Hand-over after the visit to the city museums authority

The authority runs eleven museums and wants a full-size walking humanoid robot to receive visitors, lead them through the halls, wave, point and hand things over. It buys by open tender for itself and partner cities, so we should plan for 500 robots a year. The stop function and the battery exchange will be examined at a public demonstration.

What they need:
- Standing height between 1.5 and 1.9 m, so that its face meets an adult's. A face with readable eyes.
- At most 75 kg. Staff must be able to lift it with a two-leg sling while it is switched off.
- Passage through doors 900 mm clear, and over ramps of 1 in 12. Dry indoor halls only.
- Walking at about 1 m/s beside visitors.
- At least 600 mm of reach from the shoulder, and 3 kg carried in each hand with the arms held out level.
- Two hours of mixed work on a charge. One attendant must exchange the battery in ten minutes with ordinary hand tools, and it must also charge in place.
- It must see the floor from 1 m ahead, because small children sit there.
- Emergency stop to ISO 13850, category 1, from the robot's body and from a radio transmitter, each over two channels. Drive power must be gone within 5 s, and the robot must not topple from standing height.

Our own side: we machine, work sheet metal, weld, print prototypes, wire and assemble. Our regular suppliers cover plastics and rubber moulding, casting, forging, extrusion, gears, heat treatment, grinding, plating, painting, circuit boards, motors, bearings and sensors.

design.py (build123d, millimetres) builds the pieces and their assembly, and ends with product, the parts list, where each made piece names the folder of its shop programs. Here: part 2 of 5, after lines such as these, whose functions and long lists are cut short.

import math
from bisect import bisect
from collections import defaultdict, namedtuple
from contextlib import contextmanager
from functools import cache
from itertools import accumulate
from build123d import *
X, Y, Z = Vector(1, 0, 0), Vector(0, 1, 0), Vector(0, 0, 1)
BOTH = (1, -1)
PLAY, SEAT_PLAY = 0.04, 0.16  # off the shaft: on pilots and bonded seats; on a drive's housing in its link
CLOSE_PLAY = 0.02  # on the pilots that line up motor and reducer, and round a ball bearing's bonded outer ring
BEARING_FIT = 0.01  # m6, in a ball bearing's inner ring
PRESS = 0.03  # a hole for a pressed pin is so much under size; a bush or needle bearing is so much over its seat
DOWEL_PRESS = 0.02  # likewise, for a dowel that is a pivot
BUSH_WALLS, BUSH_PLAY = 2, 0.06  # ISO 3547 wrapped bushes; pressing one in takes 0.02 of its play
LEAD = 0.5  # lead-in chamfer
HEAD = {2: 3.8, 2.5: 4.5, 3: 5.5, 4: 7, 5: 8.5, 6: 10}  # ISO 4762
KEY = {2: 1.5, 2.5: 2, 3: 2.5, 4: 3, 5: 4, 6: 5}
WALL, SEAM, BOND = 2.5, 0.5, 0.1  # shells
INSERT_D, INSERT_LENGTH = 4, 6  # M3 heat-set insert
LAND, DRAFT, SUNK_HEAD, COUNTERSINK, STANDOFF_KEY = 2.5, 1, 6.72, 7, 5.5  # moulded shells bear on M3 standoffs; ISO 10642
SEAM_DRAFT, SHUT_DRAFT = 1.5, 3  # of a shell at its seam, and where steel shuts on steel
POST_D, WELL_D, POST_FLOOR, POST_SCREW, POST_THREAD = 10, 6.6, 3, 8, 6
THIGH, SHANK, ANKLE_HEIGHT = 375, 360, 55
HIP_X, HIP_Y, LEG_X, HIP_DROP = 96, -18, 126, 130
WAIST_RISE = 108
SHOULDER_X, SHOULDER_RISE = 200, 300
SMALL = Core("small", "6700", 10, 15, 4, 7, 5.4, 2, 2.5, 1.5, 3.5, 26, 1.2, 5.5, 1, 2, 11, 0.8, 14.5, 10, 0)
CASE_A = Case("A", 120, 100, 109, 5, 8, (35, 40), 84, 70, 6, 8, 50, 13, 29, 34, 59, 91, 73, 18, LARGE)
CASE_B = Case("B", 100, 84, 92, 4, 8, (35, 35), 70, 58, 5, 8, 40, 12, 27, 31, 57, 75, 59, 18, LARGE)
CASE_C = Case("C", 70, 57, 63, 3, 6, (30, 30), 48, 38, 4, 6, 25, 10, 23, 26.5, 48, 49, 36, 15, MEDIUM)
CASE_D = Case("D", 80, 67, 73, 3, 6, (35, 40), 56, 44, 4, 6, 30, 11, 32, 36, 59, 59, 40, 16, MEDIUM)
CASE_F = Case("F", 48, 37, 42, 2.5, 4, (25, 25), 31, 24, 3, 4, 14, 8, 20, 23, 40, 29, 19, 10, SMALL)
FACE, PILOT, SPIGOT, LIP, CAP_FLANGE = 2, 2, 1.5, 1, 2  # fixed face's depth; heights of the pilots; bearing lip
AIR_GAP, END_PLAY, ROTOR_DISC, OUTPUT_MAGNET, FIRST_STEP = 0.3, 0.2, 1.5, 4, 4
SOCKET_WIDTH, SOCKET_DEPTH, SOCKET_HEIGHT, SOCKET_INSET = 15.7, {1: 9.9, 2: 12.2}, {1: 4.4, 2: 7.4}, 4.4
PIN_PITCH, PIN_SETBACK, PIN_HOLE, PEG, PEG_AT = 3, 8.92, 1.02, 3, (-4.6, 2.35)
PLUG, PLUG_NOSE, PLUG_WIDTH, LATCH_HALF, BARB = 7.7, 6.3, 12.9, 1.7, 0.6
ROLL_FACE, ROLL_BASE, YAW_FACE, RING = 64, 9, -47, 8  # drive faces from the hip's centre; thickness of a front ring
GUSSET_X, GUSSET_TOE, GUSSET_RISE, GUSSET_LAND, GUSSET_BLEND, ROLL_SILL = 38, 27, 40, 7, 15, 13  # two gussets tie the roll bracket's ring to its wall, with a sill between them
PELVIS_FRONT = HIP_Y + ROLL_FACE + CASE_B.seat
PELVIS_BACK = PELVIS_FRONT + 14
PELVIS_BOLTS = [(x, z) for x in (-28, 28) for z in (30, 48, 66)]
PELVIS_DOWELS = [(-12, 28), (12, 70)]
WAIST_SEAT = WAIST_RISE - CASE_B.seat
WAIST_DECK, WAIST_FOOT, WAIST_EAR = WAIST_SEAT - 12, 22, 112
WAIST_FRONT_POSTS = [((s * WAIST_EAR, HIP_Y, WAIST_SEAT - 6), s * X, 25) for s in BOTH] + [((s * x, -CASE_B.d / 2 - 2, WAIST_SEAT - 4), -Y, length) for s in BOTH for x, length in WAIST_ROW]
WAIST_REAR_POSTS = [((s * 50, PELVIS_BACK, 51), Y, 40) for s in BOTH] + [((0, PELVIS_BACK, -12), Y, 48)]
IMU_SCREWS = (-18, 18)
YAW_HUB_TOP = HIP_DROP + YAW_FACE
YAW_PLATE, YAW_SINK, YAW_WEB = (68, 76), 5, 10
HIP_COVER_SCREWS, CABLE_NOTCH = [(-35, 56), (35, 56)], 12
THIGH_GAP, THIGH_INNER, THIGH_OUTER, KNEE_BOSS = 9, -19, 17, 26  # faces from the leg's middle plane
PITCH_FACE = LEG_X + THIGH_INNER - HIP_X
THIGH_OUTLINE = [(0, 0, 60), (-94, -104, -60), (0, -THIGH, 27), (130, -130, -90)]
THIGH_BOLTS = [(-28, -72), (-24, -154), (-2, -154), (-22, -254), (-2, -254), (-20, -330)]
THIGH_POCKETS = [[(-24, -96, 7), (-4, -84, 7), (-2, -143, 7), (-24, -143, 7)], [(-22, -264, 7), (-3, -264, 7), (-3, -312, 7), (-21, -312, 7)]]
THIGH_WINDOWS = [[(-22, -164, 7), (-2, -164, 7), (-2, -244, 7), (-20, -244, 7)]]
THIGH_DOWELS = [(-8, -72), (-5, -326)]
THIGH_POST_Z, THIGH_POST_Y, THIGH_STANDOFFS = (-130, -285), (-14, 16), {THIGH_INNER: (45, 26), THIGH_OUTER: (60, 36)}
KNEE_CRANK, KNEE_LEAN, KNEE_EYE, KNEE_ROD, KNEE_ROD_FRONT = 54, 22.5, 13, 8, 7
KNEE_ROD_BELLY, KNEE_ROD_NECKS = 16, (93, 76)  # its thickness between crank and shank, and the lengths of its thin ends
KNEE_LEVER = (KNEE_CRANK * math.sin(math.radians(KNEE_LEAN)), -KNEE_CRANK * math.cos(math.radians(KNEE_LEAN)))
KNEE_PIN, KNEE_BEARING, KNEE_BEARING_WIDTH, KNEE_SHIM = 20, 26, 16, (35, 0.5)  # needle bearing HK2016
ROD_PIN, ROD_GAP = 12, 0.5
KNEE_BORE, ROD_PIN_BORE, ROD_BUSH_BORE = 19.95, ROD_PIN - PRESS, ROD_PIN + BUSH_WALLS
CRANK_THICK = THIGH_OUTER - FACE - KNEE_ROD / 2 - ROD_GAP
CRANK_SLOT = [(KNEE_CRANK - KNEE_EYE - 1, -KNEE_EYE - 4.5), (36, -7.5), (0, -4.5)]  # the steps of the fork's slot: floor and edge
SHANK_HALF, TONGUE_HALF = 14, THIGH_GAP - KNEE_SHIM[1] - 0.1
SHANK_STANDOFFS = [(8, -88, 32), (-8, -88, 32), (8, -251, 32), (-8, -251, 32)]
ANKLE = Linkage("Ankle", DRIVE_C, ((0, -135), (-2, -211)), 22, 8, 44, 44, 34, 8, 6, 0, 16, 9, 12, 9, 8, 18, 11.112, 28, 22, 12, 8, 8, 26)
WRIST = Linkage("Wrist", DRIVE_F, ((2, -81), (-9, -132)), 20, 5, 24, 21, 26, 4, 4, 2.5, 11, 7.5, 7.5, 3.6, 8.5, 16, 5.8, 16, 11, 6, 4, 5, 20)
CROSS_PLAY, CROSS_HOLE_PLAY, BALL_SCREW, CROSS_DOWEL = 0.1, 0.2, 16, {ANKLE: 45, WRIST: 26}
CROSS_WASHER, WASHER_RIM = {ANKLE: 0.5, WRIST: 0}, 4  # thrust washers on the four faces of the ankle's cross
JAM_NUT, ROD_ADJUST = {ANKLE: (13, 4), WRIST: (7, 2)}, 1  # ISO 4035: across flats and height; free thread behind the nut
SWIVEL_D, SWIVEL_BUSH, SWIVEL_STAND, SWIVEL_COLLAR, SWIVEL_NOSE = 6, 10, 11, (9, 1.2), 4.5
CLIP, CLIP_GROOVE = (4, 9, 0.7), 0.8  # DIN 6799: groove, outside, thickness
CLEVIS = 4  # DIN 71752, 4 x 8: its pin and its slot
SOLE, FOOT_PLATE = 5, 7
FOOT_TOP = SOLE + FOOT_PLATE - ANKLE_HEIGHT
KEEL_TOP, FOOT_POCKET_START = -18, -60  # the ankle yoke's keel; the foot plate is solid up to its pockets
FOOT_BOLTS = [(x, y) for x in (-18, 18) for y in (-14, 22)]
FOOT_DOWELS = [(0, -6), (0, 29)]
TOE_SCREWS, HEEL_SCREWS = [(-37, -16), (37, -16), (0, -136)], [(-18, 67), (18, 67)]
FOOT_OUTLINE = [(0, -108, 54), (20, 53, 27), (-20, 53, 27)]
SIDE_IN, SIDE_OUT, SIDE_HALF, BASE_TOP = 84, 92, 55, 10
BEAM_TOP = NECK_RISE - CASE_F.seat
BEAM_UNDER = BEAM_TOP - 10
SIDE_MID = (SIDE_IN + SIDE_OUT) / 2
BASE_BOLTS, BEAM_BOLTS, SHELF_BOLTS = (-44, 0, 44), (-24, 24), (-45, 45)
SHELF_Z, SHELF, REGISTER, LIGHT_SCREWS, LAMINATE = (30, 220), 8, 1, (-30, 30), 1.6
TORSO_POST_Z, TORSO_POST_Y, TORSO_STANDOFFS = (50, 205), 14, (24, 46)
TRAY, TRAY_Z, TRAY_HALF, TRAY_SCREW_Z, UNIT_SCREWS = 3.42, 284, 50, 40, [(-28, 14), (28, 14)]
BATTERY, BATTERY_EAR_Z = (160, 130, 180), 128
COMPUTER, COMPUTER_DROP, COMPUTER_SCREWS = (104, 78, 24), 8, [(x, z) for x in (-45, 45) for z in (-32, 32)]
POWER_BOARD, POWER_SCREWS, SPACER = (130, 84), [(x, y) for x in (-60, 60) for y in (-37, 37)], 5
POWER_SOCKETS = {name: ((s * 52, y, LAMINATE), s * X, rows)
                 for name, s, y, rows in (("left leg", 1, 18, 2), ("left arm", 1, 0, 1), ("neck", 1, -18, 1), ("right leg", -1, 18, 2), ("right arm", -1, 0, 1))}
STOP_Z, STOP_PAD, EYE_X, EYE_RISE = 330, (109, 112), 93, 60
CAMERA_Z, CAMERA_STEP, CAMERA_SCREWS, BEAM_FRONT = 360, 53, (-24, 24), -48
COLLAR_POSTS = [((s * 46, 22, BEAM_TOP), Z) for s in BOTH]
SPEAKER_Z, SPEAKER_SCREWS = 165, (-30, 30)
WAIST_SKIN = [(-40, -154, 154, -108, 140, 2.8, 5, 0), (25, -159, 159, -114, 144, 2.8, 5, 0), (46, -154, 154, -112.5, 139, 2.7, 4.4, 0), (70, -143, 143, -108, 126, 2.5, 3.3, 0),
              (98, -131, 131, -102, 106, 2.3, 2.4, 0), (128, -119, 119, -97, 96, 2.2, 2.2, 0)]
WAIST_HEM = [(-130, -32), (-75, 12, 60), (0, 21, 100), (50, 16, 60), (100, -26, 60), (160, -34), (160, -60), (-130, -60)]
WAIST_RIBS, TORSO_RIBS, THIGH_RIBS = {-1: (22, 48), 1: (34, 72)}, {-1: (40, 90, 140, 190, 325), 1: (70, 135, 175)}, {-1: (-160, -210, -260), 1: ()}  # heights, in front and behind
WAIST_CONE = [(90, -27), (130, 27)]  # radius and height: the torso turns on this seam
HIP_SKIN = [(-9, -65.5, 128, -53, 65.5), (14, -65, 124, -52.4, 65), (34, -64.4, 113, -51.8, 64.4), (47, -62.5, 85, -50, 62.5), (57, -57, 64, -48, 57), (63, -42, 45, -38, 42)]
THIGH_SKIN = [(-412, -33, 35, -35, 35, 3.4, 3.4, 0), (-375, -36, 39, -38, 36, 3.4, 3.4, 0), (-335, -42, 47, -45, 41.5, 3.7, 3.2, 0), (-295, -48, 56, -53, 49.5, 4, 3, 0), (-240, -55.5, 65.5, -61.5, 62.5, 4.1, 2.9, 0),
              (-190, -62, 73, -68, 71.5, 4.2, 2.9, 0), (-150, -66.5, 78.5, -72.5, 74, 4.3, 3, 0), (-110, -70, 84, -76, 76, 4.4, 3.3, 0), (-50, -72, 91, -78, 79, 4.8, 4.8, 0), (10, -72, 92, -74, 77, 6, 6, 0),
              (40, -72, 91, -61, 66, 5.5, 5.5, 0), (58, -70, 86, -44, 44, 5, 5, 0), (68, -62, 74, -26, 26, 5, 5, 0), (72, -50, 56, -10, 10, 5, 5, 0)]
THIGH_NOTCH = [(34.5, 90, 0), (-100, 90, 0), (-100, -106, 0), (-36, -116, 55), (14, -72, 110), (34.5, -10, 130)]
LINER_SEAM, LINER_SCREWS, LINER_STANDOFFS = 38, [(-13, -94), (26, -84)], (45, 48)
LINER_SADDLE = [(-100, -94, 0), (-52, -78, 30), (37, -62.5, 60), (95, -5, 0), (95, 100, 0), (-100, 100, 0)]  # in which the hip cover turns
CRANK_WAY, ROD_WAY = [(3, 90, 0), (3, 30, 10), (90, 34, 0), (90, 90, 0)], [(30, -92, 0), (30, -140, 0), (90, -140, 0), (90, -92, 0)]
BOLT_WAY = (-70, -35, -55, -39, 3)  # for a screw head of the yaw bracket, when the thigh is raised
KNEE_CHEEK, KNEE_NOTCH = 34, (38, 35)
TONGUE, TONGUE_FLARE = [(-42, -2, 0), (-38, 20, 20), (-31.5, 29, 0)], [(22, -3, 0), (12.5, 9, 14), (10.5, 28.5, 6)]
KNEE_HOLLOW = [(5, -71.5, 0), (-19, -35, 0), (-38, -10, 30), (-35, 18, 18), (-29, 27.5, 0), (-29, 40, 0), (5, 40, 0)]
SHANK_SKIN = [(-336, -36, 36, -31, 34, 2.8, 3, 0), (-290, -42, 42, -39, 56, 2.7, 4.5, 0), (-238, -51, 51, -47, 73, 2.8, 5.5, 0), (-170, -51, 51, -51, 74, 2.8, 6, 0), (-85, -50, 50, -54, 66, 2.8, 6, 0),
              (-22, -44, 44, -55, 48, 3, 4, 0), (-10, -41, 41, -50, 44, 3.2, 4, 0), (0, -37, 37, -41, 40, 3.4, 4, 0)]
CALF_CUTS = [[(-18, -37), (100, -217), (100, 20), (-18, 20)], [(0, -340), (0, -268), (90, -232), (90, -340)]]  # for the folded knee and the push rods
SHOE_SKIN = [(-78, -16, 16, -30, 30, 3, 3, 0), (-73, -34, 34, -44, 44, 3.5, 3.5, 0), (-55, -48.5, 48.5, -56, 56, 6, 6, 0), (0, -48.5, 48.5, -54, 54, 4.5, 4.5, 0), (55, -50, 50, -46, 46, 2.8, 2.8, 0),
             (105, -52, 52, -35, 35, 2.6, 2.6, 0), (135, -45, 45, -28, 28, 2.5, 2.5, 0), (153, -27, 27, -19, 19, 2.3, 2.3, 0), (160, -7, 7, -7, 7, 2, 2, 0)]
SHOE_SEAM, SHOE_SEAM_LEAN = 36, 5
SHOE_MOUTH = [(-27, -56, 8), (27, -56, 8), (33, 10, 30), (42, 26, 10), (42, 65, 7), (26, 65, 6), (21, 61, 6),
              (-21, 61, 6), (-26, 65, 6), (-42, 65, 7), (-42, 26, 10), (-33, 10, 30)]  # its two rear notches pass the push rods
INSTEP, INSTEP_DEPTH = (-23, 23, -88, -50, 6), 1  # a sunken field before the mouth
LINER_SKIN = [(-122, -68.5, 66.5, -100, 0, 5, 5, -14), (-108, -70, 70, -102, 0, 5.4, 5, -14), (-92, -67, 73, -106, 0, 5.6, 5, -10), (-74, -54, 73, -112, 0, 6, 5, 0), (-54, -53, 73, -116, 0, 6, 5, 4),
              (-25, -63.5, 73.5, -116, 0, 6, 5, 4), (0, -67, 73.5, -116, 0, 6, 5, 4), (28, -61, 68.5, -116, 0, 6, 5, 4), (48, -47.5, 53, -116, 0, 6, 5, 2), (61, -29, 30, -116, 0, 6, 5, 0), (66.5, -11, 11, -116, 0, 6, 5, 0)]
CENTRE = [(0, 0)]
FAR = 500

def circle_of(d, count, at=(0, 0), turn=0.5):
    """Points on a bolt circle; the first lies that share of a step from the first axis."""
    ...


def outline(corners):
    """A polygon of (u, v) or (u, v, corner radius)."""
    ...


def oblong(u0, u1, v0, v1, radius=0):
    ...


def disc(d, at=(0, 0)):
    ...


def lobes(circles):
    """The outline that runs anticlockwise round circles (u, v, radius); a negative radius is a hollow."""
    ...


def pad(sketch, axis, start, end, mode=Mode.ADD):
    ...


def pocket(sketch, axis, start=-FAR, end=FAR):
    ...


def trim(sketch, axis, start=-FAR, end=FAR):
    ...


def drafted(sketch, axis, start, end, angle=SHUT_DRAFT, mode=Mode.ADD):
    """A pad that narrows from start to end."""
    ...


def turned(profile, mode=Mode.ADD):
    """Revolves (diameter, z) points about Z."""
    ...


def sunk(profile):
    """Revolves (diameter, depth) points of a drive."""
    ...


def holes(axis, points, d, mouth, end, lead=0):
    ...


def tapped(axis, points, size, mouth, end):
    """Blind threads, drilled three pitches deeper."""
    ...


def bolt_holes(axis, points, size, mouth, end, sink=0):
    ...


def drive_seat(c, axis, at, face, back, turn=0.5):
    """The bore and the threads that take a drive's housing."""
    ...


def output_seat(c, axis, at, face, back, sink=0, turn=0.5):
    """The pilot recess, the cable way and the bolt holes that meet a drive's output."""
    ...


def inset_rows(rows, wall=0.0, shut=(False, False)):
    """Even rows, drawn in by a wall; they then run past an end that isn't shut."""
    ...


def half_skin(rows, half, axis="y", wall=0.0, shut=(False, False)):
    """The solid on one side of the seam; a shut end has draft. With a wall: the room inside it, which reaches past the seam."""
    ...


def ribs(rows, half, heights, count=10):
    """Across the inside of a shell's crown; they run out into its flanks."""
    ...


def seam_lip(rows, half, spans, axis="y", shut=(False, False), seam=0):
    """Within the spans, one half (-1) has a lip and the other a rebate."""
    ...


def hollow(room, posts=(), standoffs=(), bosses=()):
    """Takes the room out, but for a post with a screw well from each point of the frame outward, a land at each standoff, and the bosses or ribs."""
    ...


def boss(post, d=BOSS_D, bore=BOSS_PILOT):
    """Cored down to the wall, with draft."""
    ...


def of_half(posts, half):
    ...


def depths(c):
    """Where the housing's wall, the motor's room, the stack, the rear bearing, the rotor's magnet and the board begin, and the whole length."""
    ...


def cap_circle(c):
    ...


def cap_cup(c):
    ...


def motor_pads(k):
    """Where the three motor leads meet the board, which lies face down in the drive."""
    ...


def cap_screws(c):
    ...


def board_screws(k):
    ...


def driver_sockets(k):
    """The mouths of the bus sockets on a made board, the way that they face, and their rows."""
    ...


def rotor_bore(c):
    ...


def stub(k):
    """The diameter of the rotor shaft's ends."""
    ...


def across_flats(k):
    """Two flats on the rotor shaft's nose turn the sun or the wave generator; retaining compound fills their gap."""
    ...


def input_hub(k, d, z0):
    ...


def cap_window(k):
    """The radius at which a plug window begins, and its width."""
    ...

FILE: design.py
def make_cap(c):
    k, t = c.core, depths(c)
    cup, room = cap_cup(c), k.board + 0.8
    start, width = cap_window(k)
    with BuildPart() as p:
        sunk([(room, t.board), (c.body - 0.2, t.board), (c.body - 0.2, t.board + CAP_FLANGE), (cup, t.board + CAP_FLANGE), (cup, t.length - LEAD), (cup - 2 * LEAD, t.length),
              (k.tube, t.length), (k.tube, t.length - k.back), (room, t.length - k.back)])
        holes("z", cap_screws(c), k.screw + 0.2, -t.board, -t.board - CAP_FLANGE)
        for s in BOTH:
            pocket(oblong(s * start, s * c.d, -width / 2, width / 2, 3.5), "z", -t.length, -t.board - CAP_FLANGE)
    return p.part


def make_rotor_shaft(c):
    k, t = c.core, depths(c)
    end, journal, shoulder, hub = stub(k) - PLAY, k.journal + BEARING_FIT, k.journal + (k.outer - k.journal) // 4, rotor_bore(c) - PLAY
    nose, tail, front = t.wall - k.width - LEAD, t.magnet + ROTOR_DISC, c.gear + k.width
    with BuildPart() as p:
        sunk([(k.tube + 0.5, nose), (end - LEAD, nose), (end, nose + LEAD), (end, t.wall - LEAD), (journal, t.wall), (journal, front), (shoulder, front), (shoulder, front + 1),
              (hub - LEAD, front + 1), (hub, front + 1 + LEAD), (hub, t.rear - 1), (shoulder, t.rear - 1), (shoulder, t.rear), (journal, t.rear), (journal, t.magnet - LEAD), (end, t.magnet),
              (end, tail - 0.3), (end - LEAD, tail), (k.tube + 0.5, tail)])
        for s in BOTH:
            pocket(oblong(-end, end, s * (across_flats(k) / 2 - PLAY), s * end), "z", -nose, LEAD - t.wall)
    return p.part


def make_cable_tube(c):
    """Turns with the output, guards the cable from the rotor, and carries the output encoder's magnet."""
    k = c.core
    tube, tail = k.tube - PLAY, depths(c).board + OUTPUT_MAGNET
    with BuildPart() as p:
        sunk([(k.bore + 2, -PILOT), (k.tube + 2, -PILOT), (k.tube + 2, 0), (tube, 0), (tube, tail - 0.3), (tube - LEAD, tail), (k.bore, tail), (k.bore, 1 - PILOT)])
    return p.part


def ring(bore, d, z0, z1):
    with BuildPart() as p:
        turned([(bore, z0), (d, z0), (d, z1), (bore, z1)])
    return p.part


def make_stator(c):
    k, t = c.core, depths(c)
    bore, last = c.gap + 2 * AIR_GAP, t.stack + c.stack
    coil = (bore + 1, c.stator - 3)
    with BuildPart() as p:
        sunk([(bore, t.stack), (coil[0], t.stack), (coil[0] + 1, t.stack - k.winding), (coil[1] - 1, t.stack - k.winding), (coil[1], t.stack), (c.stator - PLAY, t.stack),
              (c.stator - PLAY, last), (coil[1], last), (coil[1] - 1, last + k.winding), (coil[0] + 1, last + k.winding), (coil[0], last), (bore, last)])
    return p.part


def make_rotor(c):
    return ring(rotor_bore(c), c.gap, -depths(c).stack - c.stack, -depths(c).stack)


def make_rotor_magnet(k):
    """Two tracks of fine poles on a steel back. Their field is spent within 2 mm, and their sensor reads only its differences."""
    return ring(stub(k), k.disc, 0, ROTOR_DISC)


def make_output_magnet(k):
    """Turns in the board's hole, level with its sensor, which gets 40 mT or more."""
    return ring(k.tube, k.magnet, 0, OUTPUT_MAGNET)


def make_inner_ring(bore, d, width):
    return ring(bore, bore + 0.32 * (d - bore), 0, width)


def make_outer_ring(bore, d, width):
    return ring(bore + 0.32 * (d - bore) + 0.06, d, 0, width)


def raceway(c, gap):
    """The vee of the crossed rollers, from the output side inward."""
    d, middle, half = c.hub + gap, c.race - c.race / 4 - 0.5, c.race / 5
    return [(d, middle - half), (d + 2 * half, middle), (d, middle + half)]


def make_output_bearing(c):
    bolts = circle_of(c.circle, c.bolts)
    with BuildPart() as p:
        sunk([(c.hub + 0.1, FACE - SPIGOT), *raceway(c, 0.1), (c.hub + 0.1, c.race), (c.d, c.race), (c.d, FACE), (c.body - PLAY, FACE), (c.body - PLAY, FACE - SPIGOT)])
        bolt_holes("z", bolts, c.bolt, 0, -c.race)
        holes("z", bolts, HEAD[c.bolt] + 0.3, 0, -FACE - c.bolt - 0.3)
    return p.part


def make_output_flange(c):
    k = c.core
    with BuildPart() as p:
        sunk([(k.tube, 0), (k.tube + 2.4, 0), (k.tube + 2.4, -PILOT), (c.pilot - 1, -PILOT), (c.pilot - PLAY, LEAD - PILOT), (c.pilot - PLAY, 0), (c.hub, 0), *raceway(c, 0), (c.hub, c.race), (k.tube, c.race)])
        holes("z", circle_of(c.out_circle, c.out_bolts), c.out_bolt, 0, 1 - c.race)
    return p.part


def stepped(d):
    return d.gears and d.gears.step < d.gears.planet


def first_stage(d):
    """The depths between which the planets mesh with the sun."""
    last = depths(d.case).wall - LEAD
    return last - (FIRST_STEP if stepped(d) else d.case.core.width), last


def make_ring_gear(d):
    c, wall = d.case, depths(d.case).wall - 0.1
    room, ledge = (c.body + LEAD, first_stage(d)[0]) if stepped(d) else (c.hub + 2, c.race + 1)
    with BuildPart() as p:
        sunk([(room, c.race), (c.d, c.race), (c.d, c.gear), (c.body, c.gear), (c.body, wall), (d.teeth + 0.2, wall), (d.teeth + 0.2, ledge), (room, ledge)])
        bolt_holes("z", circle_of(c.circle, c.bolts), c.bolt, 0, -c.gear)
    return p.part


def make_flexspline(d):
    c, mouth = d.case, depths(d.case).wall - LEAD
    bore = c.core.tube + 1
    with BuildPart() as p:
        sunk([(bore, c.race), (d.teeth, c.race), (d.teeth, mouth), (d.teeth - 1.2, mouth), (d.teeth - 1.2, c.race + 0.6), (c.pilot, c.race + 0.6), (c.pilot, c.race + 3), (bore, c.race + 3)])
    return p.part


def make_wave_generator(d):
    k, mouth = d.case.core, depths(d.case).wall - LEAD
    return input_hub(k, d.teeth - 1.4, -mouth)


def make_planet_carrier(d):
    c, g, (first, last) = d.case, d.gears, first_stage(d)
    web = c.race + 1.5
    with BuildPart() as p:
        add(ring(c.core.tube + 1, c.hub - 2, -web, -c.race))
        if stepped(d):
            bore = g.module * (g.sun + g.planet + g.step) + 0.2
            sunk([(c.hub - 2, c.race + LEAD), (c.body, c.race + LEAD), (c.body, first - LEAD), (bore, first - LEAD), (bore, web), (c.hub - 2, web)])
        for at in circle_of(g.module * (g.sun + g.planet), g.count):
            pad(disc(g.module * g.planet / 3, at), "z", -web, -first)
            pad(disc(g.module * g.step, at), "z", -web, LEAD - first)
            pad(disc(g.module * g.planet, at), "z", -first, -last)
    return p.part


def make_sun(d):
    return input_hub(d.case.core, d.gears.module * d.gears.sun - 0.2, 0)


def socket_holes(sockets):
    for (x, y, top), way, rows in sockets:
        holes("z", [(x - way.X * (PIN_SETBACK + row * PIN_PITCH), y + (n - 1.5) * PIN_PITCH) for row in range(rows) for n in range(4)], PIN_HOLE, 0, top)
        holes("z", [(x + way.X * PEG_AT[0], y + s * PEG_AT[1]) for s in BOTH], PEG, 0, top)


def make_driver_board(k):
    with BuildPart() as p:
        pad(disc(k.board), "z", 0, k.laminate)
        holes("z", CENTRE, k.magnet + 1, 0, k.laminate)
        holes("z", board_screws(k), 2.2, 0, k.laminate)
        holes("z", motor_pads(k), k.lead + 0.1, 0, k.laminate)
        socket_holes(driver_sockets(k))
    return p.part


def make_small_driver():
    """A bought board, with its two sockets and its chips."""
    k = SMALL
    with BuildPart() as p:
        add(make_driver_board(k))
        for s in BOTH:
            pad(oblong(s * 8, s * 12.5, -3, 3), "z", k.laminate, k.laminate + 4)
            for half in BOTH:
                pad(oblong(s * 6, s * 10, half * 3.6, half * 7), "z", k.laminate, k.laminate + 1)
    return p.part


def keyed(rows, gap):
    """The section of a bus plug's nose: its two cut corners are the key."""
    half, low, high = 2 * PIN_PITCH + gap, 0.9 - gap, SOCKET_HEIGHT[rows] - 0.9 + gap
    return outline([(1 - half, low), (half - 1, low), (half, low + 1), (half, high), (-half, high), (-half, low + 1)])


def make_bus_socket(rows):
    top = SOCKET_HEIGHT[rows]
    with BuildPart() as p:
        pad(oblong(-SOCKET_WIDTH / 2, SOCKET_WIDTH / 2, 0, top), "x", -SOCKET_DEPTH[rows], 0)
        pocket(keyed(rows, PLAY), "x", -PLUG_NOSE, 0)
        pad(outline([(-2.5, top), (-0.5, top), (-2.5, top + BARB)]), "y", -LATCH_HALF, LATCH_HALF)  # the latch's ramp
    return p.part


def make_bus_plug(rows):
    top = SOCKET_HEIGHT[rows]
    latch = [(-4.2, 0.8), (-2.55, 0.05), (-2.55, 0.8), (5.5, 0.8), (5.5, -LEAD), (7, -LEAD), (7, 2.8), (5.5, 2.8), (4, 1.6), (-4.2, 1.6)]
    with BuildPart() as p:
        pad(keyed(rows, 0), "x", -PLUG_NOSE, 0)
        pad(oblong(-PLUG_WIDTH / 2, PLUG_WIDTH / 2, LEAD, top - LEAD), "x", 0, PLUG)
        pad(outline([(x, top + z) for x, z in latch]), "y", -LATCH_HALF, LATCH_HALF)
    return p.part


# ======== Standard parts


def make_screw(size, length):
    with BuildPart() as p:
        turned([(0, -length), (size, -length), (size, 0), (HEAD[size], 0), (HEAD[size], size), (0, size)])
        pocket(outline(circle_of(KEY[size] / math.cos(math.pi / 6), 6)), "z", size, 0.45 * size)
    return p.part


def make_sunk_screw():
    with BuildPart() as p:
        turned([(0, -POST_SCREW), (3, -POST_SCREW), (3, (3 - SUNK_HEAD) / 2), (SUNK_HEAD, 0), (0, 0)])
        pocket(outline(circle_of(2 / math.cos(math.pi / 6), 6)), "z", 0, -1.2)
    return p.part


def make_lap_screw():
    with BuildPart() as p:
        turned([(0, -9.5), (0.6, -9.5), (2.9, -7.2), (2.9, 0), (5.5, 0), (5.5, 1.4), (3.6, 2.4), (0, 2.4)])
        pocket(oblong(-1.5, 1.5, -0.35, 0.35) + oblong(-0.35, 0.35, -1.5, 1.5), "z", 0.8, FAR)
    return p.part


def make_standoff(length):
    with BuildPart() as p:
        pad(outline(circle_of(STANDOFF_KEY / math.cos(math.pi / 6), 6)), "z", 0, length)
        pad(disc(3), "z", 0, 1 - POST_THREAD)
        holes("z", CENTRE, 3, length, length - POST_SCREW)
    return p.part


def make_bush(d, length):
    return ring(d + BUSH_PLAY, d + BUSH_WALLS + PRESS, 0, length)


def bush(d, length):
    return f"Bush {d}x{d + BUSH_WALLS}x{length}"


def make_clip():
    groove, outside, thick = CLIP
    with BuildPart() as p:
        add(ring(groove, outside, 0, thick))
        pocket(oblong(0, outside, -0.42 * groove, 0.42 * groove), "z")
    return p.part


def make_dowel(d, length):
    with BuildPart() as p:
        turned([(0, 0), (0.85 * d, 0), (d, 0.15 * d), (d, length - 0.15 * d), (0.85 * d, length), (0, length)])
    return p.part


# ======== Pelvis and hips

HIP_POSTS = [((PITCH_FACE - CASE_A.seat - YAW_WEB, y, z), -X) for y, z in HIP_COVER_SCREWS]


def post_threads(posts):
    for (x, y, z), way, *_ in posts:
        axis, at, level, out = ("x", (y, z), x, way.X) if way.X else ("y", (x, z), y, way.Y)
        tapped(axis, [at], 3, level, level - out * POST_THREAD)


def waist_cone(rise, below):
    """Cuts away what lies on one side of the cone on which the torso turns."""
    (r0, z0), (r1, z1) = WAIST_CONE
    far = rise + (-60 if below else 60)
    turned([(0, rise + z0), (2 * r0, rise + z0), (2 * r1, rise + z1), (FAR, rise + z1), (FAR, far), (0, far)], Mode.SUBTRACT)


def make_pelvis_plate():
    rim = CASE_B.d / 2 + 2
    with BuildPart() as p:
        pad(lobes([(HIP_X, 0, rim), (32, WAIST_SEAT - 10, 10), (-32, WAIST_SEAT - 10, 10), (-HIP_X, 0, rim), (0, -110, -80)]), "y", PELVIS_FRONT, PELVIS_BACK)
        for s in BOTH:
            drive_seat(CASE_B, "y", (s * HIP_X, 0), PELVIS_FRONT, PELVIS_BACK)
        pocket(oblong(-30, 30, -2, 18, 8), "y")  # cable way
        bolt_holes("y", PELVIS_BOLTS, 6, PELVIS_BACK, PELVIS_FRONT)
        holes("y", PELVIS_DOWELS, 5, PELVIS_FRONT, PELVIS_BACK)
        holes("y", [(x, z) for (x, _, z), *_ in WAIST_REAR_POSTS], 3, PELVIS_BACK, PELVIS_FRONT)
    return p.part


def make_waist_bracket():
    rim, foot = CASE_B.d / 2 + 2, 38
    half = [(foot, PELVIS_FRONT, 0), (foot, 52, 12), (rim + 4, 0, 12), (rim + 10, HIP_Y + 8, 12), (WAIST_EAR, HIP_Y + 8, 2), (WAIST_EAR, HIP_Y - 8, 2), (rim + 2, HIP_Y - 8, 12), (rim, -rim, 7)]
    with BuildPart() as p:
        pad(outline(half + [(-x, y, r) for x, y, r in reversed(half)]), "z", WAIST_DECK, WAIST_SEAT)
        pad(oblong(-foot, foot, PELVIS_FRONT - 20, PELVIS_FRONT), "z", WAIST_FOOT, WAIST_DECK)
        drive_seat(CASE_B, "z", (0, 0), WAIST_SEAT, WAIST_DECK)
        tapped("y", PELVIS_BOLTS, 6, PELVIS_FRONT, PELVIS_FRONT - 14)
        holes("y", PELVIS_DOWELS, 5, PELVIS_FRONT, PELVIS_FRONT - 10)
        post_threads(WAIST_FRONT_POSTS)
        tapped("z", [(x, PELVIS_FRONT - 12) for x in IMU_SCREWS], 3, WAIST_FOOT, WAIST_FOOT + POST_THREAD)
    return p.part


def make_imu():
    with BuildPart() as p:
        pad(oblong(-23, 23, -11, 11, 3), "z", 0, 11)
        bolt_holes("z", [(x, 0) for x in IMU_SCREWS], 3, 0, 11)
    return p.part


def make_waist_cover(half):
    with BuildPart() as p:
        add(half_skin(WAIST_SKIN, half))
        hollow(half_skin(WAIST_SKIN, half, wall=WALL), standoffs=WAIST_FRONT_POSTS if half < 0 else WAIST_REAR_POSTS, bosses=ribs(WAIST_SKIN, half, WAIST_RIBS[half]))
        waist_cone(WAIST_RISE - 2, below=False)
        pocket(outline(WAIST_HEM), "x")
        seam_lip(WAIST_SKIN, half, [(-FAR, FAR, 30, 112)])
    return p.part


def make_hip_roll_bracket():
    c, rim = CASE_B, CASE_B.d / 2 + 1
    top, inner = YAW_FACE + FACE, ROLL_FACE - ROLL_BASE
    with BuildPart() as p:
        pad(lobes([(0, 0, rim), (rim - 4, ROLL_FACE - 1, 1), (4 - rim, ROLL_FACE - 1, 1)]), "z", top - RING, rim)
        trim(outline([(-FAR, -FAR), (FAR, -FAR), (rim, top + GUSSET_RISE), (32, 37, 30), (-32, 37, 30), (-rim, top + GUSSET_RISE)]), "y")
        pocket(outline([(-FAR, top), (GUSSET_TOE, top, GUSSET_BLEND), (inner - GUSSET_LAND, top + GUSSET_RISE), (inner, top + GUSSET_RISE), (inner, FAR), (-FAR, FAR)]), "x")  # gussets
        pocket(oblong(-GUSSET_X, GUSSET_X, 0, inner, 6.5), "z", top + ROLL_SILL, FAR)  # for the screw heads
        holes("z", CENTRE, c.d + 3, top, 0)
        drive_seat(c, "z", (0, 0), top, top - RING)
        output_seat(c, "y", (0, 0), ROLL_FACE, inner)
    return p.part


def yaw_screws(sunk):
    """The two outer screws are sunk, for the knee crank sweeps under them."""
    return [at for at in circle_of(CASE_B.out_circle, CASE_B.out_bolts) if (at[0] > LEG_X - HIP_X - THIGH_GAP) == sunk]


def make_hip_yaw_bracket():
    seat, (under, top) = PITCH_FACE - CASE_A.seat, YAW_PLATE
    back = seat - YAW_WEB
    with BuildPart() as p:
        pad(disc(CASE_A.d + 2) + outline([(-59.5, 13), (59.5, 13), (44, top), (-44, top)]), "x", back, seat)
        pad(outline([(back, -36), (38, -36, 26), (38, 36, 26), (back, 36)]), "z", under, top)
        for s in BOTH:  # gussets
            pad(outline([(s * 28, top), (s * 28, under), (s * 38, under, 6.5), (s * 38, 49), (s * 44, 44), (s * 44, top)]), "x", seat, PITCH_FACE - 4)
        pad(disc(CASE_B.hub) & oblong(back, FAR, -FAR, FAR), "z", under + 4, YAW_HUB_TOP)
        pocket(outline([(-16, 30), (16, 30), (16, 57), (21, under, 2.2), (-21, under, 2.2), (-16, 57)]), "x", back - 1, seat + 1)  # for two screw heads and the cable
        drive_seat(CASE_A, "x", (0, 0), seat, back)
        output_seat(CASE_B, "z", (0, 0), YAW_HUB_TOP, under)
        pocket(oblong(-22.5, 22.5, under - 20, under + YAW_SINK, 6.5), "x", LEG_X - HIP_X - THIGH_GAP, FAR)
        post_threads(HIP_POSTS)
    return p.part


def hip_skin(wall=0.0):
    """A drum round the pitch drive, drawn up into a neck round its bracket."""
    views = [Plane.YZ.offset(-depth) * lobes([(0, 0, drum), (0, top + neck, -neck)]) for depth, _, top, neck, drum in inset_rows(HIP_SKIN, wall, (False, True))]
    return Solid.make_loft([view.wire() for view in views])


def hip_form():
    with BuildPart() as p:
        add(hip_skin())
        pocket(Pos(-HIP_SKIN[0][0], YAW_PLATE[1]) * Rot(Z=SHUT_DRAFT) * oblong(-FAR, FAR, 0, FAR), "y")
    return p.part


def make_hip_cover():
    with BuildPart() as p:
        add(hip_form())
        hollow(hip_skin(WALL), HIP_POSTS)
        drafted(disc(cap_cup(CASE_A) + 4), "x", -45, -65, mode=Mode.SUBTRACT)  # the drive's cap lies flush in this window
        drafted(lobes([(s * 50, 0, CABLE_NOTCH / 2 + 1) for s in BOTH]), "x", -45, -65, mode=Mode.SUBTRACT)
        drafted(lobes([(0, z, CABLE_NOTCH / 2 + 1) for z in (64, 80)]), "x", -30, -65, mode=Mode.SUBTRACT)
    return p.part


# ======== Thigh and knee

THIGH_POSTS = [((x, y, z), math.copysign(1, x) * X, length) for x, lengths in THIGH_STANDOFFS.items() for y in THIGH_POST_Y for z, length in zip(THIGH_POST_Z, lengths)]
LINER_POSTS = [((THIGH_INNER, y, z), -X, length) for (y, z), length in zip(LINER_SCREWS, LINER_STANDOFFS)]


def knee_seat(s):
    """The boss and the seat of a knee bearing, in the inner (-1) or the outer (1) half of the thigh."""
    pad(disc(KNEE_BEARING + 16, (0, -THIGH)), "x", s * THIGH_GAP, s * KNEE_BOSS)
    holes("x", [(0, -THIGH)], KNEE_BEARING, s * THIGH_GAP, s * (THIGH_GAP + END_PLAY + KNEE_BEARING_WIDTH), LEAD)
    holes("x", [(0, -THIGH)], KNEE_BEARING - 4, 0, s * KNEE_BOSS)
    holes("x", [(y, z) for y in THIGH_POST_Y for z in THIGH_POST_Z], 3, s * THIGH_GAP, s * KNEE_BOSS)


def make_thigh_frame():
    with BuildPart() as p:
        pad(lobes(THIGH_OUTLINE), "x", THIGH_INNER, THIGH_GAP)
        pocket(outline([(-90, 80), (-90, -62), (-1, -62, 6), (2.5, -105), (6, -THIGH + 56, 8), (-12, -THIGH + 36, 5), (-60, -THIGH + 36), (-60, -THIGH - 50), (90, -THIGH - 50), (90, 80)]),
               "x", -THIGH_GAP, THIGH_GAP)  # for crank, rod and shank
        for window in THIGH_POCKETS:
            pocket(outline(window), "x", -THIGH_GAP, THIGH_GAP)
        for window in THIGH_WINDOWS:
            pocket(outline(window), "x")
        output_seat(CASE_A, "x", (0, 0), THIGH_INNER, -THIGH_GAP, sink=6)
        pocket(lobes([(-2.5, -15, 4.5), (10, -100, 4.5)]), "x", -THIGH_GAP - 6.5, -THIGH_GAP)  # the cable passes under the crank
        pocket(lobes([(7.5, -83, 4.5), (10, -100, 4.5)]), "x")
        knee_seat(-1)
        holes("x", LINER_SCREWS, 3, THIGH_INNER, -THIGH_GAP)
        tapped("x", THIGH_BOLTS, 5, THIGH_GAP, THIGH_GAP - 10)
        holes("x", THIGH_DOWELS, 4, THIGH_GAP, THIGH_GAP - 8)
    return p.part


def make_thigh_plate():
    with BuildPart() as p:
        pad(lobes(THIGH_OUTLINE), "x", THIGH_GAP, THIGH_OUTER)
        for window in THIGH_WINDOWS:
            pocket(outline(window), "x")
        drive_seat(CASE_A, "x", (0, 0), THIGH_OUTER, THIGH_GAP)
        knee_seat(1)
        bolt_holes("x", THIGH_BOLTS, 5, THIGH_OUTER, THIGH_GAP, sink=5)
        holes("x", THIGH_DOWELS, 4, THIGH_GAP, THIGH_OUTER)
    return p.part


def make_knee_crank():
    """A fork holds the rod's pin at both ends; its bridge lies on the side that the rod never sweeps, and runs on as a web behind the eye."""
    middle, hub = THIGH_OUTER - FACE, CASE_A.hub + 2
    arm, top = lobes([(0, 0, hub / 2), (KNEE_CRANK, 0, KNEE_EYE)]), middle + TONGUE_HALF
    with BuildPart() as p:
        pad(disc(hub), "z", 0, CRANK_THICK)
        pad(arm, "z", middle - TONGUE_HALF, CRANK_THICK)
        pad(arm & outline([(23, -50), (80, -50), (80, 34), (23, -4, 5)]), "z", CRANK_THICK, top)
        for floor, edge in CRANK_SLOT:
            pocket(oblong(edge, FAR, CRANK_THICK, 2 * middle - CRANK_THICK, 4.2), "x", floor, FAR)
        output_seat(CASE_A, "z", (0, 0), 0, top, sink=top - CRANK_THICK + 6)
        holes("z", [(KNEE_CRANK, 0)], ROD_PIN_BORE, top, 0, LEAD)
    return p.part


def make_pin(d, half):
    with BuildPart() as p:
        turned([(0, -half), (d - LEAD, -half), (d, LEAD - half), (d, half - LEAD), (d - LEAD, half), (0, half)])
    return p.part


def make_rod_pin():
    return make_pin(ROD_PIN, TONGUE_HALF)


def make_knee_rod():
    """Straight, and thick in the middle: the robot's weight pushes on it. Its front edge is set back to pass the knee pin."""
    top, bottom = KNEE_ROD_NECKS
    with BuildPart() as p:
        pad(lobes([(0, 0, KNEE_EYE), (-KNEE_ROD_FRONT - 20, -20, -20), (-KNEE_ROD_FRONT - 20, 20 - THIGH, -20), (0, -THIGH, KNEE_EYE)]), "x", -KNEE_ROD_BELLY / 2, KNEE_ROD_BELLY / 2)
        for s in BOTH:
            for end in ((-top, FAR), (-FAR, bottom - THIGH)):
                pocket(oblong(s * KNEE_ROD / 2, s * KNEE_ROD_BELLY, *end), "y")
        holes("x", [(0, 0), (0, -THIGH)], ROD_BUSH_BORE, KNEE_ROD / 2, -KNEE_ROD / 2, LEAD)
    return p.part


def make_knee_pin():
    """The needles run on it, and the cable through it."""
    half, d = THIGH_GAP + KNEE_BEARING_WIDTH, KNEE_PIN
    with BuildPart() as p:
        turned([(12, -half), (d - 1, -half), (d, 1 - half), (d, half - 1), (d - 1, half), (12, half)])
    return p.part


def thigh_form(half):
    with BuildPart() as p:
        add(half_skin(THIGH_SKIN, half, shut=(False, True)))
        trim(lobes([(0, -THIGH, KNEE_CHEEK), (0, 0, 200)]), "x")
    return p.part


@cache
def make_thigh_shell(half):
    width, height = KNEE_NOTCH
    with BuildPart() as p:
        add(thigh_form(half))
        drafted(outline(THIGH_NOTCH), "y", 0, half * 90, DRAFT, Mode.SUBTRACT)
        hollow(half_skin(THIGH_SKIN, half, "y", WALL, (False, True)), standoffs=of_half(THIGH_POSTS, half), bosses=ribs(THIGH_SKIN, half, THIGH_RIBS[half]))
        holes("x", CENTRE, cap_circle(CASE_A) - 2, 60, FAR)  # the knee drive's cap lies flush in this window
        if half < 0:
            pocket(outline([(-width / 2 - 8, -THIGH - 10), (-width / 2 + 3, height - THIGH, 9), (width / 2 - 3, height - THIGH, 9), (width / 2 + 8, -THIGH - 10)]), "y")
        else:
            pocket(oblong(-17, 17, -THIGH - 40, -THIGH + 190, 12), "y")  # for the rod
        seam_lip(THIGH_SKIN, half, [(-FAR, 0, -390, -145), (0, FAR, -390, -62)], shut=(False, True))
    return p.part


def liner_skin(wall=0.0):
    return Pos(LINER_SEAM, 0, 0) * half_skin(LINER_SKIN, -1, "x", wall, (False, True))


def liner_form(wall=0.0):
    with BuildPart() as p:
        add(liner_skin(wall))
        drafted(Pos(0.4 * wall, -wall) * outline(LINER_SADDLE), "x", THIGH_INNER - SEAM, -90, -SHUT_DRAFT, Mode.SUBTRACT)
        if not wall:
            drafted(outline(CRANK_WAY), "x", THIGH_INNER - 1, LINER_SEAM, mode=Mode.SUBTRACT)
            drafted(oblong(*BOLT_WAY), "x", THIGH_INNER + 5.5, -30, -SHUT_DRAFT, Mode.SUBTRACT)
    return p.part


@cache
def make_thigh_liner():
    """Fills the thigh shell's notch: round the knee drive, and under the hip cover."""
    with BuildPart() as p:
        add(liner_form())
        hollow(liner_form(WALL).solid(), standoffs=LINER_POSTS)
        drafted(outline(ROD_WAY), "x", -THIGH_GAP - 1, LINER_SEAM, -SHUT_DRAFT, Mode.SUBTRACT)
    return p.part


# ======== Push-rod joints: the ankle, and the wrist as its small copy


def fork(g, drop, reach):
    """The slot and the bush seats for the cross, at the end of a frame."""
    gap = g.cross / 2 + CROSS_PLAY
    pocket(oblong(-gap, gap, -drop - reach - 10, g.slot - drop, g.cheek), "y")
    for s in BOTH:
        holes("x", [(0, -drop)], g.pin + BUSH_WALLS, s * (gap + g.cheek), 0, LEAD)


def crank_drive_seats(g, half):
    c = g.drive.case
    for s, at in zip(BOTH, g.centres):
        holes("x", [at], c.d + 1, s * half, s * (g.face - c.seat))
        drive_seat(c, "x", at, s * (g.face - c.seat), -s * half)


def rod_length(g, drop, k):
    """Between the centres of the pivots."""
    y, z = g.centres[k]
    return math.hypot(g.face + g.arm + g.stand - g.ball_x, y, drop + z)


def make_crank(g):
    c = g.drive.case
    with BuildPart() as p:
        pad(lobes([(0, 0, c.hub / 2 + 1), (g.crank, 0, g.bolt + 2)]), "z", 0, g.arm)
        output_seat(c, "z", (0, 0), 0, g.arm, sink=c.out_bolt)
        holes("z", [(g.crank, 0)], g.bolt, 0, g.arm)
    return p.part


def make_cross(g):
    """As in a DIN 808 joint, a pressed dowel passes through the block and through the larger pin, and locks it."""
    half = g.cross / 2 - CROSS_WASHER[g]
    with BuildPart() as p:
        pad(oblong(-half, half, -half, half, 0.4 * g.pin), "z", -g.height / 2, g.height / 2)
        holes("x", CENTRE, g.pin, -half, half)
        holes("y", CENTRE, g.dowel - DOWEL_PRESS, -half, half)
    return p.part


def make_cross_washer(d):
    return ring(d + 0.2, d + 2 * WASHER_RIM, 0, CROSS_WASHER[ANKLE])


def plain_cross_pin(g):
    return make_pin(g.pin - CLOSE_PLAY / 2, g.cross / 2 + g.cheek)


def make_cross_pin(g):
    with BuildPart() as p:
        add(plain_cross_pin(g))
        holes("x", CENTRE, g.dowel + CROSS_HOLE_PLAY, -g.pin, g.pin)
    return p.part


def rod_start(g):
    """From the lower pivot to the rod's end face, on which the jam nut bears. The upper rod end is screwed home, with thread lock."""
    return g.reach + ROD_ADJUST + JAM_NUT[g][1]


def make_jam_nut(g):
    flats, height = JAM_NUT[g]
    with BuildPart() as p:
        pad(outline(circle_of(flats / math.cos(math.pi / 6), 6, turn=0)), "z", 0, height)
        holes("z", CENTRE, g.stud, 0, height)
    return p.part


def make_push_rod(g, drop, k):
    length = rod_length(g, drop, k) - g.reach - rod_start(g)
    with BuildPart() as p:
        pad(disc(g.rod), "z", 0, length)
        tapped("z", CENTRE, g.stud, 0, 2 * g.stud + 1)
        tapped("z", CENTRE, g.stud, length, length - 2 * g.stud - 1)
    return p.part


def make_rod_ball(g):
    """The ball's centre is the origin, and its neck points down."""
    with BuildPart() as p:
        Sphere(g.ball / 2)
        trim(disc(2 * g.ball), "z", -g.stand + 1, 0.35 * g.ball)
        pad(disc(g.neck), "z", -g.stand, 0)
        holes("z", CENTRE, g.bolt + 0.1, g.ball, -g.stand)
        holes("z", CENTRE, HEAD[g.bolt] + 0.1, g.ball, g.head)
    return p.part


def make_rod_end(g):
    with BuildPart() as p:
        pad(lobes([(0, 0, g.eye), (0, g.reach, g.stud * 0.6)]), "x", -g.width / 2, g.width / 2)
        pocket(disc(4 * g.eye), "z", g.reach, FAR)
        pad(disc(g.stud), "z", g.reach, g.reach + 2 * g.stud)
        Sphere(g.ball / 2 + PLAY, rotation=(0, 90, 0), mode=Mode.SUBTRACT)
    return p.part


def swivel_groove():
    """Where the clip's groove begins."""
    return -SWIVEL_STAND - SWIVEL_BUSH - END_PLAY


def make_swivel():
    """With the clevis, a universal joint: the hand yaws further than a ball end tilts. The clevis pin is the origin."""
    (collar, thick), groove = SWIVEL_COLLAR, swivel_groove()
    shank, tip = SWIVEL_D - CLOSE_PLAY, groove - CLIP_GROOVE - 1.4
    with BuildPart() as p:
        turned([(0, tip), (shank - LEAD, tip), (shank, tip + LEAD / 2), (shank, groove - CLIP_GROOVE), (CLIP[0], groove - CLIP_GROOVE), (CLIP[0], groove), (shank, groove),
                (shank, -SWIVEL_STAND), (collar, -SWIVEL_STAND), (collar, SWIVEL_NOSE - 1), (collar - 2, SWIVEL_NOSE), (0, SWIVEL_NOSE)])
        for s in BOTH:
            pocket(oblong(-collar, collar, s * (CLEVIS / 2 - CROSS_PLAY), s * collar), "z", thick - SWIVEL_STAND, FAR)
        holes("y", CENTRE, CLEVIS - DOWEL_PRESS, -collar, collar)
    return p.part


def make_clevis():
    g = WRIST
    with BuildPart() as p:
        pad(outline([(-CLEVIS, g.reach), (-CLEVIS, -5, 3.5), (CLEVIS, -5, 3.5), (CLEVIS, g.reach)]), "y", -CLEVIS, CLEVIS)
        pocket(oblong(-CLEVIS / 2, CLEVIS / 2, -FAR, 2 * CLEVIS), "x")
        holes("y", CENTRE, CLEVIS + PLAY, -FAR, FAR)
        pad(disc(g.stud), "z", g.reach, g.reach + 2 * g.stud)
    return p.part


# ======== Shank and foot

SHANK_POSTS = [((s * SHANK_HALF, y, z), s * X, length) for s in BOTH for y, z, length in SHANK_STANDOFFS]

def make_shank_frame():
    g, slot = ANKLE, KNEE_ROD / 2 + ROD_GAP
    drives = [(*at, CASE_C.d / 2 + 4) for at in g.centres]
    side = lobes([(0, 0, 27), *drives, (-75, 35 - SHANK, -60), (0, -SHANK, 13), (75, 35 - SHANK, -60), *drives[::-1], (*KNEE_LEVER, KNEE_EYE)])
    wide = g.cross / 2 + CROSS_PLAY + g.cheek
    with BuildPart() as p:
        pad(oblong(-50, 50, -SHANK, 50), "x", -TONGUE_HALF, TONGUE_HALF)
        pad(outline([(-50, -42), (-14, -42, 10), (50, -106), (50, -SHANK), (-50, -SHANK)]), "x", -SHANK_HALF, SHANK_HALF)
        pad(oblong(-50, 50, -SHANK - 20, g.slot + 14 - SHANK), "x", -wide, wide)
        trim(side, "x")
        pocket(oblong(-slot, slot, -92, -22, slot - 0.2), "y", 7, FAR)  # for the knee rod
        pocket(oblong(-slot, slot, -30, 40), "y", 13, FAR)
        pocket(lobes([(0, -280, 10), (0, -302, 7)]), "x")
        holes("x", CENTRE, KNEE_BORE, THIGH_GAP, -THIGH_GAP, LEAD)
        holes("x", [KNEE_LEVER], ROD_PIN_BORE, TONGUE_HALF, -TONGUE_HALF, LEAD)
        crank_drive_seats(g, SHANK_HALF)
        fork(g, SHANK, 13)
        post_threads(SHANK_POSTS)
    return p.part


def shank_form(half):
    with BuildPart() as p:
        add(half_skin(SHANK_SKIN, half, shut=(False, True)))
        if half < 0:
            with BuildPart():
                pad(outline([*TONGUE, (-SEAM / 2, TONGUE[-1][1] + 2), (-SEAM / 2, TONGUE[0][1])]), "x", -FAR, FAR)
                trim(outline(TONGUE_FLARE + [(-x, z, r) for x, z, r in reversed(TONGUE_FLARE)]), "y")
        for cut in CALF_CUTS * (half > 0):
            pocket(outline(cut), "x")
    return p.part


def make_shank_shell(half):
    with BuildPart() as p:
        add(shank_form(half))
        hollow(half_skin(SHANK_SKIN, half, "y", WALL, (False, True)), standoffs=of_half(SHANK_POSTS, half))
        if half < 0:
            pocket(outline(KNEE_HOLLOW), "x")
        seam_lip(SHANK_SKIN, half, [(-FAR, FAR, -240, -100)], shut=(False, True))
    return p.part


def make_ankle_yoke():
    """A keel ties the two lugs to the block that the rods work on."""
    g, base = ANKLE, FOOT_TOP + 6
    gap, half, lug = g.cross / 2 + CROSS_PLAY, g.ball_x - g.stand, 10
    keel = [(lug, -gap, 0), (lug, g.lever - 8, 5), (half, g.lever - 8, 0), (half, g.lever, 0)]
    with BuildPart() as p:
        pad(oblong(-half, half, -gap - g.cheek, g.lever + 8), "z", FOOT_TOP, base)
        pad(oblong(-half, half, g.lever - 8, g.lever + 8), "z", base, 9)
        pad(outline(keel + [(-x, y, r) for x, y, r in reversed(keel)]), "z", base, KEEL_TOP)
        for s in BOTH:
            pad(outline([(-lug, base), (lug, base), (lug, lug, lug - 0.5), (-lug, lug, lug - 0.5)]), "y", s * gap, s * (gap + g.cheek))
            tapped("x", [(g.lever, 0)], g.bolt, s * half, s * (half - 11))
        holes("y", CENTRE, g.dowel + BUSH_WALLS, -gap - g.cheek, FAR, LEAD)
        bolt_holes("z", FOOT_BOLTS, 5, base, FOOT_TOP)
        holes("z", FOOT_DOWELS, 4, FOOT_TOP, KEEL_TOP)
    return p.part


def make_foot_plate():
    under = FOOT_TOP - FOOT_PLATE
    with BuildPart() as p:
        pad(lobes([(x, y, r - 1) for x, y, r in FOOT_OUTLINE]), "z", under, FOOT_TOP)
        for s in BOTH:
            pocket(outline([(s * 5, FOOT_POCKET_START, 8), (s * 5, -125, 8), (s * 42, -125, 14), (s * 36, FOOT_POCKET_START, 8)]), "z", under + 3, FOOT_TOP)
        for at in TOE_SCREWS:
            pad(disc(POST_D + 2, at), "z", under, FOOT_TOP)
        holes("z", FOOT_BOLTS, 5, FOOT_TOP, under)
        holes("z", FOOT_DOWELS, 4, FOOT_TOP, under)
        bolt_holes("z", TOE_SCREWS + HEEL_SCREWS, 3, under, FOOT_TOP, sink=4)
    return p.part


def make_sole():
    with BuildPart() as p:
        pad(lobes(FOOT_OUTLINE), "z", 0, SOLE)
        holes("z", TOE_SCREWS + HEEL_SCREWS, 7, 0, SOLE)
    return p.part


def shoe_skin(wall=0):
    return Pos(0, 0, -SEAM / 2) * (Plane.XZ * half_skin(SHOE_SKIN, 1, "y", wall, (True, True)))


def shoe_form(half):
    with BuildPart() as p:
        add(shoe_skin())
        trim(Pos(SHOE_SEAM, 0) * Rot(Z=-SHOE_SEAM_LEAN) * oblong(half * SEAM / 2, half * FAR, -FAR, FAR), "x")
    return p.part


def instep():
    with BuildPart() as p:
        pad(oblong(*INSTEP), "z", 0, 60)
        add(shoe_skin(INSTEP_DEPTH), mode=Mode.SUBTRACT)
    return p.part


def make_shoe(half):
    """The toe cap (-1) or the heel cup (1); z = 0 is the foot plate's top."""
    with BuildPart() as p:
        add(shoe_form(half))
        hollow(shoe_skin(WALL), bosses=[boss(((x, y, -1), Z), INSERT_D + 3.5, INSERT_D) for x, y in (TOE_SCREWS if half < 0 else HEEL_SCREWS)])
        if half < 0:
            add(instep(), mode=Mode.SUBTRACT)
        drafted(outline(SHOE_MOUTH), "z", 10, 60, DRAFT, Mode.SUBTRACT)
    return p.part


# ======== Torso

TORSO_POSTS = [((s * SIDE_OUT, half * TORSO_POST_Y, z), s * X, length) for s in BOTH for half in BOTH for z, length in zip(TORSO_POST_Z, TORSO_STANDOFFS)]


def make_torso_base():
    with BuildPart() as p:
        pad(oblong(-SIDE_OUT, SIDE_OUT, -SIDE_HALF, SIDE_HALF, 3), "z", 0, BASE_TOP)
        pad(oblong(-SIDE_IN, SIDE_IN, -SIDE_HALF, SIDE_HALF), "z", BASE_TOP, BASE_TOP + REGISTER)
        for s in BOTH:
            pocket(oblong(s * 46, s * 72, -36, 36, 10), "z")
            bolt_holes("z", [(s * SIDE_MID, y) for y in BASE_BOLTS], 4, 0, BASE_TOP)
        output_seat(CASE_B, "z", (0, 0), 0, BASE_TOP + REGISTER)
    return p.part


def make_torso_side():
    with BuildPart() as p:
        pad(outline([(-SIDE_HALF, BASE_TOP), (SIDE_HALF, BASE_TOP), (SIDE_HALF, BEAM_UNDER - 18), (34, BEAM_UNDER), (-34, BEAM_UNDER), (-SIDE_HALF, BEAM_UNDER - 18)]), "x", SIDE_IN, SIDE_OUT)
        for window in ((-40, 40, 62, 132, 12), (-20, 20, 143, 190, 12), (-40, 40, 234, 256, 10)):
            pocket(oblong(*window), "x")
        drive_seat(CASE_D, "x", (0, SHOULDER_RISE), SIDE_OUT, SIDE_IN)
        bolt_holes("x", [(y, z + SHELF / 2) for y in SHELF_BOLTS for z in SHELF_Z], 4, SIDE_OUT, SIDE_IN)
        holes("x", [(half * TORSO_POST_Y, z) for half in BOTH for z in TORSO_POST_Z] + [(y, SPEAKER_Z) for y in SPEAKER_SCREWS], 3, SIDE_OUT, SIDE_IN)
        holes("x", [(half * 22, 21) for half in BOTH], 16, SIDE_OUT, SIDE_IN)  # cable ways
        tapped("z", [(SIDE_MID, y) for y in BASE_BOLTS], 4, BASE_TOP, BASE_TOP + 11)
        tapped("z", [(SIDE_MID, y) for y in BEAM_BOLTS], 4, BEAM_UNDER, BEAM_UNDER - 11)
        for half in BOTH:
            tapped("y", [(SIDE_MID, z) for z in (BATTERY_EAR_Z, TRAY_Z - TRAY_SCREW_Z, TRAY_Z + TRAY_SCREW_Z)], 4, half * SIDE_HALF, half * (SIDE_HALF - 8))
    return p.part


def make_shelf():
    """One lies under the battery; the other lies over it and carries the power board."""
    with BuildPart() as p:
        pad(oblong(-SIDE_IN, SIDE_IN, -SIDE_HALF, SIDE_HALF), "z", 0, SHELF)
        pocket(oblong(-50, 50, -40, 40, 12), "z")
        for s in BOTH:
            pocket(oblong(s * 58, s * 78, -28, 28, 8), "z")
            tapped("x", [(y, SHELF / 2) for y in SHELF_BOLTS], 4, s * SIDE_IN, s * (SIDE_IN - 9))
        holes("z", POWER_SCREWS, 3, SHELF, 0)
        tapped("y", [(x, SHELF / 2) for x in LIGHT_SCREWS], 3, -SIDE_HALF, POST_THREAD - SIDE_HALF)
    return p.part


def make_shoulder_beam():
    half = [(34, BEAM_FRONT, 3), (50, -34, 12), (EYE_X + 11, -34, 10), (EYE_X + 11, 34, 10)]
    with BuildPart() as p:
        pad(outline(half + [(-x, y, r) for x, y, r in reversed(half)]), "z", BEAM_UNDER, BEAM_TOP)
        drive_seat(CASE_F, "z", (0, 0), BEAM_TOP, BEAM_UNDER)
        for s in BOTH:
            pocket(oblong(s * 34, s * 70, -22, 12, 10), "z")
            bolt_holes("z", [(s * SIDE_MID, y) for y in BEAM_BOLTS], 4, BEAM_TOP, BEAM_UNDER)
            holes("z", [(s * EYE_X, 0)], 8, BEAM_TOP, BEAM_UNDER)
        holes("z", [at[:2] for at, _ in COLLAR_POSTS], 3, BEAM_TOP, BEAM_UNDER)
        tapped("y", [(x, CAMERA_Z) for x in CAMERA_SCREWS], 3, BEAM_FRONT, BEAM_FRONT + 7)
    return p.part


def make_tray():
    with BuildPart() as p:
        pad(oblong(-SIDE_OUT - 3, SIDE_OUT + 3, -TRAY_HALF, TRAY_HALF, 6), "z", 0, TRAY)
        for s in BOTH:
            pocket(oblong(s * 56, s * 78, -40, 40, 6), "z")
            bolt_holes("z", [(s * SIDE_MID, v) for v in (-TRAY_SCREW_Z, TRAY_SCREW_Z)], 4, 0, TRAY)
        bolt_holes("z", [(u, v - COMPUTER_DROP) for u, v in COMPUTER_SCREWS], 3, 0, TRAY)
        holes("z", UNIT_SCREWS, 3, 0, TRAY)
    return p.part


def make_power_board():
    width, depth = POWER_BOARD
    with BuildPart() as p:
        pad(oblong(-width / 2, width / 2, -depth / 2, depth / 2), "z", 0, LAMINATE)
        holes("z", POWER_SCREWS, 3.2, 0, LAMINATE)
        socket_holes(POWER_SOCKETS.values())
    return p.part
